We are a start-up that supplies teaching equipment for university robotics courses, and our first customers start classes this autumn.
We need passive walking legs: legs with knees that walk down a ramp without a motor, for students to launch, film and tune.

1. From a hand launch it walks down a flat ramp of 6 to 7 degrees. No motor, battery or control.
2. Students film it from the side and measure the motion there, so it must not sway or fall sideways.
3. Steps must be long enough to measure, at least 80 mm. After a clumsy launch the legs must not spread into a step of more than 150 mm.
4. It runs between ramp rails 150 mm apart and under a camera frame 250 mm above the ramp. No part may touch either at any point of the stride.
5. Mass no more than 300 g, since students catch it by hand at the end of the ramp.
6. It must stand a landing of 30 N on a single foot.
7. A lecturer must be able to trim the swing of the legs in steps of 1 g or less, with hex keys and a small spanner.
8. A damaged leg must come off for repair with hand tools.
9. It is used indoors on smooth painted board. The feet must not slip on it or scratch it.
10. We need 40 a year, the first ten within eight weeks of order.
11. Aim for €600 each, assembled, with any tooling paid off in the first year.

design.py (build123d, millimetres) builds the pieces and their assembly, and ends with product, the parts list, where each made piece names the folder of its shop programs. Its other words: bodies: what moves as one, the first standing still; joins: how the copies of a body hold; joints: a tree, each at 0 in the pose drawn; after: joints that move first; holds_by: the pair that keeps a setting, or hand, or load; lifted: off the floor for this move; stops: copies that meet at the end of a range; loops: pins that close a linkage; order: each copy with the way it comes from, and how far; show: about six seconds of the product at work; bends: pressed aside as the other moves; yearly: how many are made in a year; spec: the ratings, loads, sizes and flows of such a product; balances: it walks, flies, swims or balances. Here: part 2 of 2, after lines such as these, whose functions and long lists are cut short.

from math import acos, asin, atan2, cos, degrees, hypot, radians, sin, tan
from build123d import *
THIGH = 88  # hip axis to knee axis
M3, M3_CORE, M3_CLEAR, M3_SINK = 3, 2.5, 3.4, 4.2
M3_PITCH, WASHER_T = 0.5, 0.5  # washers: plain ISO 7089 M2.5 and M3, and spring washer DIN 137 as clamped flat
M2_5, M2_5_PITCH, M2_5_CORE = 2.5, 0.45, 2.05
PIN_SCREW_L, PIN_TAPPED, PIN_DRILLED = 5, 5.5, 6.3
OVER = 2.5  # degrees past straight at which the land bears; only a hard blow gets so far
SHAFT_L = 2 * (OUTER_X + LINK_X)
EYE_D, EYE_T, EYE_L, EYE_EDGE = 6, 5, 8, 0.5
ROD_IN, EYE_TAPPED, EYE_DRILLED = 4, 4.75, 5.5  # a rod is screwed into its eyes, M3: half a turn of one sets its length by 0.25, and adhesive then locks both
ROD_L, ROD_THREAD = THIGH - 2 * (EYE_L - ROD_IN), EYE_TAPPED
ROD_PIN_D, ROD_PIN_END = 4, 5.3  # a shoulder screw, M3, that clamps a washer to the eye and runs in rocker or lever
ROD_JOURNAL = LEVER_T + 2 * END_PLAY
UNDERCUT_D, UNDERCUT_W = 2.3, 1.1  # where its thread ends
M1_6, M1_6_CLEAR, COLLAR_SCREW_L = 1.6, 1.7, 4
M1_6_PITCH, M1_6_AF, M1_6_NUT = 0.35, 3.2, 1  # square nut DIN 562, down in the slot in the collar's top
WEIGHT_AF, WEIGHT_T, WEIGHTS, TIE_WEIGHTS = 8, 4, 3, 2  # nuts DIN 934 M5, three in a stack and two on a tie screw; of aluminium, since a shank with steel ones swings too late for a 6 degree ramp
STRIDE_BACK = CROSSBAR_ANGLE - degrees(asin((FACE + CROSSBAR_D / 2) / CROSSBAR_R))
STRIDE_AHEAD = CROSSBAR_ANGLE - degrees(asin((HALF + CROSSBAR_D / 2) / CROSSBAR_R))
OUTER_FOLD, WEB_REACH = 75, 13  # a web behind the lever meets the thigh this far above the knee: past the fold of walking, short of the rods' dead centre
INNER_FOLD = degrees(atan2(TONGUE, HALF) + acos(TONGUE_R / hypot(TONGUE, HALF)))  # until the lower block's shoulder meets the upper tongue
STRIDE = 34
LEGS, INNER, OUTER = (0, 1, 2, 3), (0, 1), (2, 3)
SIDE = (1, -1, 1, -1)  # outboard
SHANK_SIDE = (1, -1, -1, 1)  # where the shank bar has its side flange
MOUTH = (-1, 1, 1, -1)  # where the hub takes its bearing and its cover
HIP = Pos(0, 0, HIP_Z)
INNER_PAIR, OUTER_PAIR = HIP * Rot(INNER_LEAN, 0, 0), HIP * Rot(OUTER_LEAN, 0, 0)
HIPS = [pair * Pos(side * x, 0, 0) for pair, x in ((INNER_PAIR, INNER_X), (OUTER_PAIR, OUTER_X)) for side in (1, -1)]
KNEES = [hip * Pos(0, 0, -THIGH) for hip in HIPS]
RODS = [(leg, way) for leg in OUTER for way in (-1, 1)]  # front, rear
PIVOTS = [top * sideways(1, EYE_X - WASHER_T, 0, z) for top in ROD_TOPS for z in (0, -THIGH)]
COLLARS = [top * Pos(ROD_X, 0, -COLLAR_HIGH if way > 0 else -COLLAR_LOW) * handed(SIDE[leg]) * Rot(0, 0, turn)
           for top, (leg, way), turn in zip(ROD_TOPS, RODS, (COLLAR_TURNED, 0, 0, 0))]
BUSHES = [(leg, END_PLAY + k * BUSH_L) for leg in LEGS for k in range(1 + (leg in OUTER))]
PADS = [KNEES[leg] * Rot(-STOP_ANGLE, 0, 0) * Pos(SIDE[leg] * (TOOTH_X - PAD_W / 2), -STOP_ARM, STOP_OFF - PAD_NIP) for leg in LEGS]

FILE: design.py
def copies(piece, *numbers):
    return [f"{piece}-{n}" for n in numbers]


def share(piece, index, each=1):
    """The copies of a piece that go to one leg, rod or stack."""
    return copies(piece, *range(index * each + 1, (index + 1) * each + 1))


def point(place):
    return [round(v, 4) for v in place.position]


def made(name, material, finish, *threads):
    return name, {"folder": name.lower().replace(" ", "_"), "material": material, "finish": finish, **({"threads": list(threads)} if threads else {})}


def m3_thread(male, start, end):
    return {"male": male, "d": M3, "pitch": M3_PITCH, "from": list(start), "to": list(end)}


def listed_screw(name, d, pitch, length, grams, finish):
    """A bought screw of a special kind, with its thread."""
    return {"bought": name, "material": "bolt steel 23MnB4", "finish": finish, "grams": grams,
            "threads": [{"male": True, "d": d, "pitch": pitch, "from": [0, 0, 0], "to": [0, 0, -length]}]}


def forming(kind, d, pitch, length, grams, finish):
    """A bought screw that is driven into a plain pilot in ABS, forms its own thread there, and so locks itself."""
    return listed_screw(f"{kind} M{d}x{length}", d, -pitch, length, grams, finish)


IVORY, WHITE, BLACK_STEEL, X = "#eeebe0 plastic", "#f2f2ee plastic", "blackened steel", [1, 0, 0]
HUB = ["Left inner hub-1", "Right inner hub-1", "Left outer hub-1", "Right outer hub-1"]
THIGH_BAR = copies("Inner thigh bar", 1, 2) + copies("Outer thigh bar", 1, 2)
SHANK_BAR = copies("Inner shank bar", 1, 2) + copies("Outer shank bar", 1, 2)
UPPER_KNEE = ["Left upper knee-1", "Right upper knee-1", "Left upper knee-2", "Right upper knee-2"]
LOWER_KNEE = ["Left lower knee-1", "Right lower knee-1", "Left lever knee-1", "Right lever knee-1"]
KNEE_PINS = copies("Inner knee pin", 1, 2) + copies("Outer knee pin", 1, 2)
UPPER_KNEE_SCREWS = [copies("Upper knee screw", 1, 2), copies("Upper knee screw", 3, 4), copies("Low head screw", 1, 2), copies("Low head screw", 3, 4)]
KNEE_BUSHES = [[f"Knee bush-{n}" for n, (owner, _) in enumerate(BUSHES, 1) if owner == leg] for leg in LEGS]
YOKE = ["Left yoke-1", "Right yoke-1"]
HAND = ["left", "right"]
ROD_NAMES = ["left front rod", "left rear rod", "right front rod", "right rear rod"]
PRINTED = [f"{hand} {piece}" for piece in ("inner hub", "outer hub", "upper knee", "lower knee", "lever knee", "yoke") for hand in ("Left", "Right")] + ["Hub cover", "Foot", "Rocker", "Collar"]
BEARING = "ball bearing 6701-ZZ, 12 x 18 x 4"
PATCH_SCREW = f"self-locking button head socket screw ISO 7380 M{M2_5}x{PIN_SCREW_L}, with a nylon patch to DIN 267-28"


def thigh_copies(leg):
    return [HUB[leg], THIGH_BAR[leg], UPPER_KNEE[leg], *share("Bearing outer ring", leg), KNEE_PINS[leg], *UPPER_KNEE_SCREWS[leg],
            *[copy for piece in ("Knee pin screw", "Knee pin washer", "Knee pad") for copy in share(piece, leg)]]


def shank_copies(leg):
    return [LOWER_KNEE[leg], SHANK_BAR[leg], *KNEE_BUSHES[leg], *share("Foot", leg), *share("Sole strip", leg), *share("Foot screw", leg, 2)]


def outer_shank_copies(k):
    return [*shank_copies(2 + k), *share("Trim weight", k, 2 * WEIGHTS),
            *[copy for piece in ("Lever screw", "Lever washer", "Lever nut", "Weight screw", "Weight washer", "Weight nut") for copy in share(piece, k, 2)]]


def put(names, way=None, travel=30):
    return {"put": names, "from": [round(v, 6) for v in way], "travel": travel} if way else {"put": names}


def heading(place, way):
    """A direction of that place, in the product's frame."""
    return list((place * Pos(*way)).position - place.position)


def group(name, steps, way, travel=30):
    """Built aside, and put in as one."""
    return [{"group": name, "steps": steps}, put([f"@{name}"], way, travel)]


def thigh_steps(leg):
    out, inboard, mouth = (SIDE[leg], 0, 0), (-SIDE[leg], 0, 0), MOUTH[leg]
    hub_steps = [put([HUB[leg]]), put(share("Bearing outer ring", leg) + share("Bearing inner ring", leg), (mouth, 0, 0)), put(share("Hub insert", leg), (-mouth, 0, 0))]
    steps = [put([UPPER_KNEE[leg]]), put([KNEE_PINS[leg]], out), put(share("Knee pin washer", leg), inboard), put(share("Knee pin screw", leg), inboard),
             put(share("Knee pad", leg), heading(PADS[leg], (0, 0, -1))), put([THIGH_BAR[leg]], heading(HIPS[leg], (0, -1, 0))), put(UPPER_KNEE_SCREWS[leg], out),
             *group(f"hub {leg + 1}", hub_steps, heading(HIPS[leg], (0, 0, 1)))]
    if leg in INNER:
        return steps + [put(share("Hub screw", leg, 2), out)]
    k = leg % 2
    return steps + [put(copies("Hub washer", k + 1, k + 3), out), put(copies("Hub screw", k + 5), out), put([YOKE[k]], inboard), put(share("Yoke screw", k), out)]


def lower_knee_steps(leg):
    return [put([LOWER_KNEE[leg]]), *[put([bush], (-SIDE[leg], 0, 0)) for bush in KNEE_BUSHES[leg][::-1]]]


def inner_shank_steps(leg):
    return [*lower_knee_steps(leg), put([SHANK_BAR[leg]], heading(HIPS[leg], (0, -1, 0))), put(share("Lower knee screw", leg, 2), (SIDE[leg], 0, 0))]


def foot_steps(leg):
    steps = [put(share("Foot", leg)), put(share("Sole strip", leg), heading(HIPS[leg], (0, -1, -1)))]
    return [*group(f"foot {leg + 1}", steps, heading(HIPS[leg], (0, 0, -1))), put(share("Foot screw", leg, 2), (SHANK_SIDE[leg], 0, 0))]


def spacer_screw_steps(way, *numbers):
    return [put(copies("Spacer washer", *numbers), way), put(copies("Spacer screw", *numbers), way)]


def rod_steps(k):
    """A rod with its collar and eyes, pinned to its rocker."""
    side, (upper, lower) = SIDE[RODS[k][0]], share("Rod eye", k, 2)
    up, down = heading(OUTER_PAIR, (0, 0, 1)), heading(OUTER_PAIR, (0, 0, -1))
    steps = [put(share("Link rod", k)), put(share("Collar", k), up, THIGH), put(share("Collar nut", k), up, THIGH), put(share("Collar screw", k), heading(COLLARS[k], (0, -1, 0))),
             put([upper], up), put([lower], down)]
    steps += [put(["Spring hook-1"], heading(COLLARS[k], (0, 1, 0)))] if k == 2 else []
    return [put(copies("Rod washer", 2 * k + 1), (side, 0, 0)), *group(ROD_NAMES[k], steps, (side, 0, 0)), put(copies("Rod pin", 2 * k + 1), (-side, 0, 0))]


def outer_leg_steps(leg):
    """The whole leg with its linkage, on the bench, where a driver reaches the rod pins."""
    out, inboard, k = (SIDE[leg], 0, 0), (-SIDE[leg], 0, 0), leg % 2
    back, front = (heading(HIPS[leg], (0, way, 0)) for way in (1, -1))
    lower_pivots = (4 * k + 2, 4 * k + 4)
    return [*thigh_steps(leg), *group(f"{HAND[k]} lever", lower_knee_steps(leg), out), put(share("Keeper washer", k), out), put(share("Keeper screw", k), out),
            put([SHANK_BAR[leg]], front), put(share("Lever washer", k, 2), out), put(share("Lever screw", k, 2), out), put(share("Lever nut", k, 2), inboard),
            put(share("Weight washer", k, 2), front), put(share("Weight screw", k, 2), front),
            *[put(share("Trim weight", k, 2 * WEIGHTS)[n::WEIGHTS], back) for n in range(WEIGHTS)], put(share("Weight nut", k, 2), back), *foot_steps(leg),
            put(share("Hub cover", leg), out), put(copies("Rod washer", *lower_pivots), out),
            *group(f"{HAND[k]} linkage", [put(share("Rocker", k)), *rod_steps(2 * k), *rod_steps(2 * k + 1)], out), put(copies("Rod pin", *lower_pivots), inboard)]


def swing(knee, start, end):
    """One step: a pair folds its knees as it leaves the ramp, passes the other pair folded, and lands straight with a crossbar on the inner thighs."""
    folded, passed = (round(start + part * (end - start), 1) for part in (0.12, 0.78))
    return [{"move": {"hip": folded, knee: SWING_FOLD}, "seconds": 0.45}, {"move": {"hip": passed}, "seconds": 0.65}, {"move": {"hip": end, knee: 0}, "seconds": 0.4}]


HIP_RANGE = [round(-STRIDE - STRIDE_AHEAD, 1), round(STRIDE_BACK - STRIDE, 1)]
HEEL_STRIKE = 30  # N: the whole blow of a step, should one foot of a pair land first
SWING_FOLD = 68  # how far a knee folds in a brisk step
LEFT, RIGHT = (1, 0, 0), (-1, 0, 0)
AHEAD, BEHIND = (heading(INNER_PAIR, (0, way, 0)) for way in (-1, 1))
IN_BORE = Pos(0, 0, -ROD_JOURNAL / 2)
product = {
    "name": "Passive walking legs",
    "yearly": 40,
    "pieces": dict([
        *[made(name, "ABS", IVORY) for name in PRINTED],
        *[made(name, "aluminium 5052-H32", "black anodised") for name in ("Inner thigh bar", "Outer thigh bar", "Inner shank bar", "Outer shank bar", "Tie plate")],
        made("Hip shaft", "aluminium 6061-T6", "aluminium"),
        made("Spacer", "aluminium 6063-T6", "aluminium"),
        *[made(name, "acetal (POM)", WHITE) for name in ("Knee bush", "Hub insert")],
        *[made(name, "stainless steel 303", "stainless steel") for name in ("Inner knee pin", "Outer knee pin")],
        made("Link rod", "stainless steel 303", "stainless steel", *[m3_thread(True, (0, 0, way * ROD_L / 2), (0, 0, way * (ROD_L / 2 - ROD_THREAD))) for way in (1, -1)]),
        made("Rod pin", "stainless steel 303", "stainless steel", m3_thread(True, (0, 0, ROD_PIN_END), (0, 0, UNDERCUT_W))),
        made("Rod eye", "PA6", WHITE, m3_thread(False, (0, 0, 0), (EYE_T, 0, 0)), m3_thread(False, (EYE_T / 2, 0, -EYE_L), (EYE_T / 2, 0, EYE_TAPPED - EYE_L))),
        *[made(name, "stainless steel 304", "stainless steel") for name in ("Crossbar", "Spring hook")],
        made("Sole strip", "rubber EPDM", "#c4c2bc rubber"),
        made("Knee pad", "rubber FKM", "black rubber"),
        ("Bearing outer ring", {"bought": BEARING, "material": "bearing steel 100Cr6", "finish": "steel", "grams": 2.1}),
        ("Bearing inner ring", {"bought": BEARING, "material": "bearing steel 100Cr6", "finish": "steel", "grams": 1}),
        *[(name, forming("thread-forming socket cap screw DIN 7500 E", M3, 0.5, 10, 0.88, BLACK_STEEL)) for name in ("Lower knee screw", "Foot screw")],
        *[(name, forming("thread-forming socket cap screw DIN 7500 E", M3, 0.5, 12, 0.98, BLACK_STEEL)) for name in ("Hub screw", "Upper knee screw")],
        ("Low head screw", forming("low head socket screw DIN 7984", M3, 0.5, 10, 0.7, BLACK_STEEL)),
        ("Yoke screw", forming("thread-forming pan head screw DIN 7500 C", M3, 0.5, 20, 1.2, "zinc steel")),
        ("Collar screw", {"bought": f"ISO4762 M{M1_6}x{COLLAR_SCREW_L}", "finish": "zinc steel"}),
        ("Collar nut", {"bought": f"square nut DIN 562 M{M1_6}", "material": "mild steel S235", "finish": "zinc steel", "grams": 0.06,
                        "threads": [{"male": False, "d": M1_6, "pitch": M1_6_PITCH, "from": [0, 0, 0], "to": [0, 0, M1_6_NUT]}]}),
        *[(name, {"bought": "ISO4762 M3x18", "finish": BLACK_STEEL}) for name in ("Lever screw", "Weight screw")],
        ("Spacer screw", {"bought": "ISO4762 M3x8", "finish": BLACK_STEEL}),
        ("Tie screw", {"bought": "ISO4762 M3x16", "finish": BLACK_STEEL}),
        ("Rocker screw", {"bought": "ISO4762 M2x6", "finish": "stainless steel"}),
        ("Rocker washer", {"bought": "ISO7089 M2", "finish": "stainless steel"}),
        *[(name, listed_screw(PATCH_SCREW, M2_5, M2_5_PITCH, PIN_SCREW_L, 0.3, "zinc steel")) for name in ("Knee pin screw", "Keeper screw")],
        *[(name, {"bought": "ISO7089 M2.5", "finish": "stainless steel"}) for name in ("Knee pin washer", "Keeper washer")],
        *[(name, {"bought": "ISO10511 M3", "finish": BLACK_STEEL}) for name in ("Lever nut", "Tie nut")],
        ("Weight nut", {"bought": "ISO4032 M3", "finish": "zinc steel"}),
        ("Trim weight", {"bought": "aluminium hexagon nut DIN 934 M5, bright, as a weight", "material": "aluminium 6061-T6", "finish": "polished aluminium", "grams": 0.42}),
        *[(name, {"bought": "DIN137 M3", "finish": BLACK_STEEL}) for name in ("Spacer washer", "Weight washer")],
        ("Hub washer", {"bought": "ISO7089 M3", "finish": BLACK_STEEL}),
        ("Rod washer", {"bought": "ISO7089 M3", "finish": "stainless steel"}),
        ("Lever washer", {"bought": "ISO7089 M3", "finish": "stainless steel"}),  # spreads the head's load on the print
    ]),
    "bodies": {
        "inner thighs": [*thigh_copies(0), *thigh_copies(1), *share("Hub screw", 0, 4), *copies("Spacer", 1, 2), *copies("Spacer screw", 1, 2, 4, 5), *copies("Spacer washer", 1, 2, 4, 5)],
        "inner shanks": [*shank_copies(0), *shank_copies(1), *share("Lower knee screw", 0, 4), "Spacer-3", *copies("Spacer screw", 3, 6), *copies("Spacer washer", 3, 6),
                         "Tie plate-1", *copies("Tie screw", 1, 2), *copies("Tie nut", 1, 2), *copies("Trim weight", 13, 14, 15, 16)],
        "outer thighs": [*thigh_copies(2), *thigh_copies(3), *YOKE, *copies("Crossbar", 1, 2), *copies("Hub screw", 5, 6), *copies("Yoke screw", 1, 2), *share("Hub washer", 0, 4),
                         *copies("Keeper screw", 1, 2), *copies("Keeper washer", 1, 2)],
        "left shank": outer_shank_copies(0),
        "right shank": outer_shank_copies(1),
        "hip shaft": ["Hip shaft-1", *[copy for piece in ("Hub insert", "Hub cover", "Bearing inner ring") for copy in share(piece, 0, 4)],
                      *[copy for piece in ("Rocker", "Rocker screw", "Rocker washer") for copy in share(piece, 0, 2)]],
        **{name: [*share("Link rod", k), *share("Collar", k), *share("Collar screw", k), *share("Collar nut", k), *["Spring hook-1"] * (k == 2),
                  *[copy for piece in ("Rod eye", "Rod pin", "Rod washer") for copy in share(piece, k, 2)]] for k, name in enumerate(ROD_NAMES)},
    },
    "joins": [
        *[[*share("Bearing outer ring", leg), HUB[leg], "press"] for leg in LEGS],
        *[[*share("Hub insert", leg), *share("Bearing inner ring", leg), "press"] for leg in LEGS],
        *[[KNEE_PINS[leg], UPPER_KNEE[leg], "press"] for leg in LEGS],
        *[[*share("Knee pad", leg), UPPER_KNEE[leg], "glue"] for leg in LEGS],
        *[[bush, LOWER_KNEE[leg], "press"] for leg in LEGS for bush in KNEE_BUSHES[leg]],
        *[[*share("Sole strip", leg), *share("Foot", leg), "glue"] for leg in LEGS],
        *[[bar, yoke, "glue"] for bar in copies("Crossbar", 1, 2) for yoke in YOKE],
        *[[rocker, "Hip shaft-1", "press"] for rocker in copies("Rocker", 1, 2)],
        *[[*share("Link rod", k), eye, "glue"] for k in range(len(RODS)) for eye in share("Rod eye", k, 2)],  # threadlocker, once both outer knees stop together
        *[[*share("Rod pin", n), *share("Rod eye", n), "glue"] for n in range(len(PIVOTS))],  # the same, wicked in from the eye's outer face
        ["Spring hook-1", "Collar-3", "glue"],
    ],
    # Hip and knees swing freely under the walker's weight. Only the swinging pair is off the ramp
    "joints": [
        {"name": "hip", "type": "hinge", "on": "inner thighs", "moves": "outer thighs", "at": point(HIP), "axis": X, "range": HIP_RANGE, "holds_by": "load", "lifted": True},
        {"name": "inner knee", "type": "hinge", "on": "inner thighs", "moves": "inner shanks", "at": point(INNER_PAIR * Pos(0, 0, -THIGH)), "axis": X, "range": [-OVER, round(INNER_FOLD, 1)], "holds_by": "load", "lifted": True},
        {"name": "outer knee", "type": "hinge", "on": "outer thighs", "moves": "left shank", "at": point(KNEES[2]), "axis": X, "range": [-OVER, OUTER_FOLD], "after": {"hip": -STRIDE}, "holds_by": "load", "lifted": True},
        {"name": "right outer knee", "type": "hinge", "on": "outer thighs", "moves": "right shank", "at": point(KNEES[3]), "axis": X},
        {"name": "rockers", "type": "hinge", "on": "outer thighs", "moves": "hip shaft", "at": point(HIP), "axis": X},
        *[{"name": name, "type": "hinge", "on": "hip shaft", "moves": name, "at": point(PIVOTS[2 * k] * IN_BORE), "axis": X} for k, name in enumerate(ROD_NAMES)],
    ],
    "loops": [{"between": [name, f"{HAND[k // 2]} shank"], "at": point(PIVOTS[2 * k + 1] * IN_BORE), "axis": X} for k, name in enumerate(ROD_NAMES)],
    "stops": [
        {"joint": "hip", "at": HIP_RANGE[1], "between": ["Crossbar-1", THIGH_BAR[0]]},
        {"joint": "hip", "at": HIP_RANGE[0], "between": ["Crossbar-2", THIGH_BAR[0]]},
        {"joint": "inner knee", "at": -OVER, "between": [LOWER_KNEE[0], UPPER_KNEE[0]]},
        {"joint": "inner knee", "at": round(INNER_FOLD, 1), "between": [LOWER_KNEE[0], UPPER_KNEE[0]]},
        {"joint": "outer knee", "at": -OVER, "between": [LOWER_KNEE[2], UPPER_KNEE[2]]},
        {"joint": "outer knee", "at": OUTER_FOLD, "between": [LOWER_KNEE[2], UPPER_KNEE[2]]},
    ],
    # Each pad takes the knee's strike and carries the stance; the lands of "stops" lie behind it
    "bends": [[*share("Knee pad", leg), LOWER_KNEE[leg]] for leg in LEGS],
    # The inner thighs are screwed together on the shaft, which lines up their bearings; the shanks likewise on their knee pins
    "order": [
        put(["Hip shaft-1"]), put(["Hub cover-1"], LEFT, SHAFT_L), put(["Hub cover-2"], RIGHT, SHAFT_L),
        *group("left inner thigh", thigh_steps(0), LEFT, SHAFT_L), put(copies("Spacer", 1, 2), RIGHT), *spacer_screw_steps(LEFT, 1, 2),
        *group("right inner thigh", thigh_steps(1), RIGHT, SHAFT_L), *spacer_screw_steps(RIGHT, 4, 5),
        *group("left inner shank", inner_shank_steps(0), LEFT), put(["Spacer-3"], RIGHT), *spacer_screw_steps(LEFT, 3),
        *group("right inner shank", inner_shank_steps(1), RIGHT), *spacer_screw_steps(RIGHT, 6),
        put(["Tie plate-1"], AHEAD), put(copies("Tie screw", 1, 2), BEHIND),
        put(copies("Trim weight", 13, 15), AHEAD), put(copies("Trim weight", 14, 16), AHEAD), put(copies("Tie nut", 1, 2), AHEAD),
        *foot_steps(0), *foot_steps(1),
        *group("left outer leg", [*outer_leg_steps(2), put(copies("Crossbar", 1, 2), RIGHT)], LEFT, SHAFT_L), put(["Rocker washer-1"], LEFT), put(["Rocker screw-1"], LEFT),
        *group("right outer leg", outer_leg_steps(3), RIGHT, 40), put(["Rocker washer-2"], RIGHT), put(["Rocker screw-2"], RIGHT),
    ],
    "show": 2 * [*swing("outer knee", *HIP_RANGE[::-1]), *swing("inner knee", *HIP_RANGE)],
    "balances": True,  # it walks; at rest it stands only with its legs apart
    "spec": {
        "grams": 253,
        "loads": [{"on": foot, "newtons": HEEL_STRIKE, "way": [0, 0, 1]} for foot in copies("Foot", 1, 3)],
    },
}
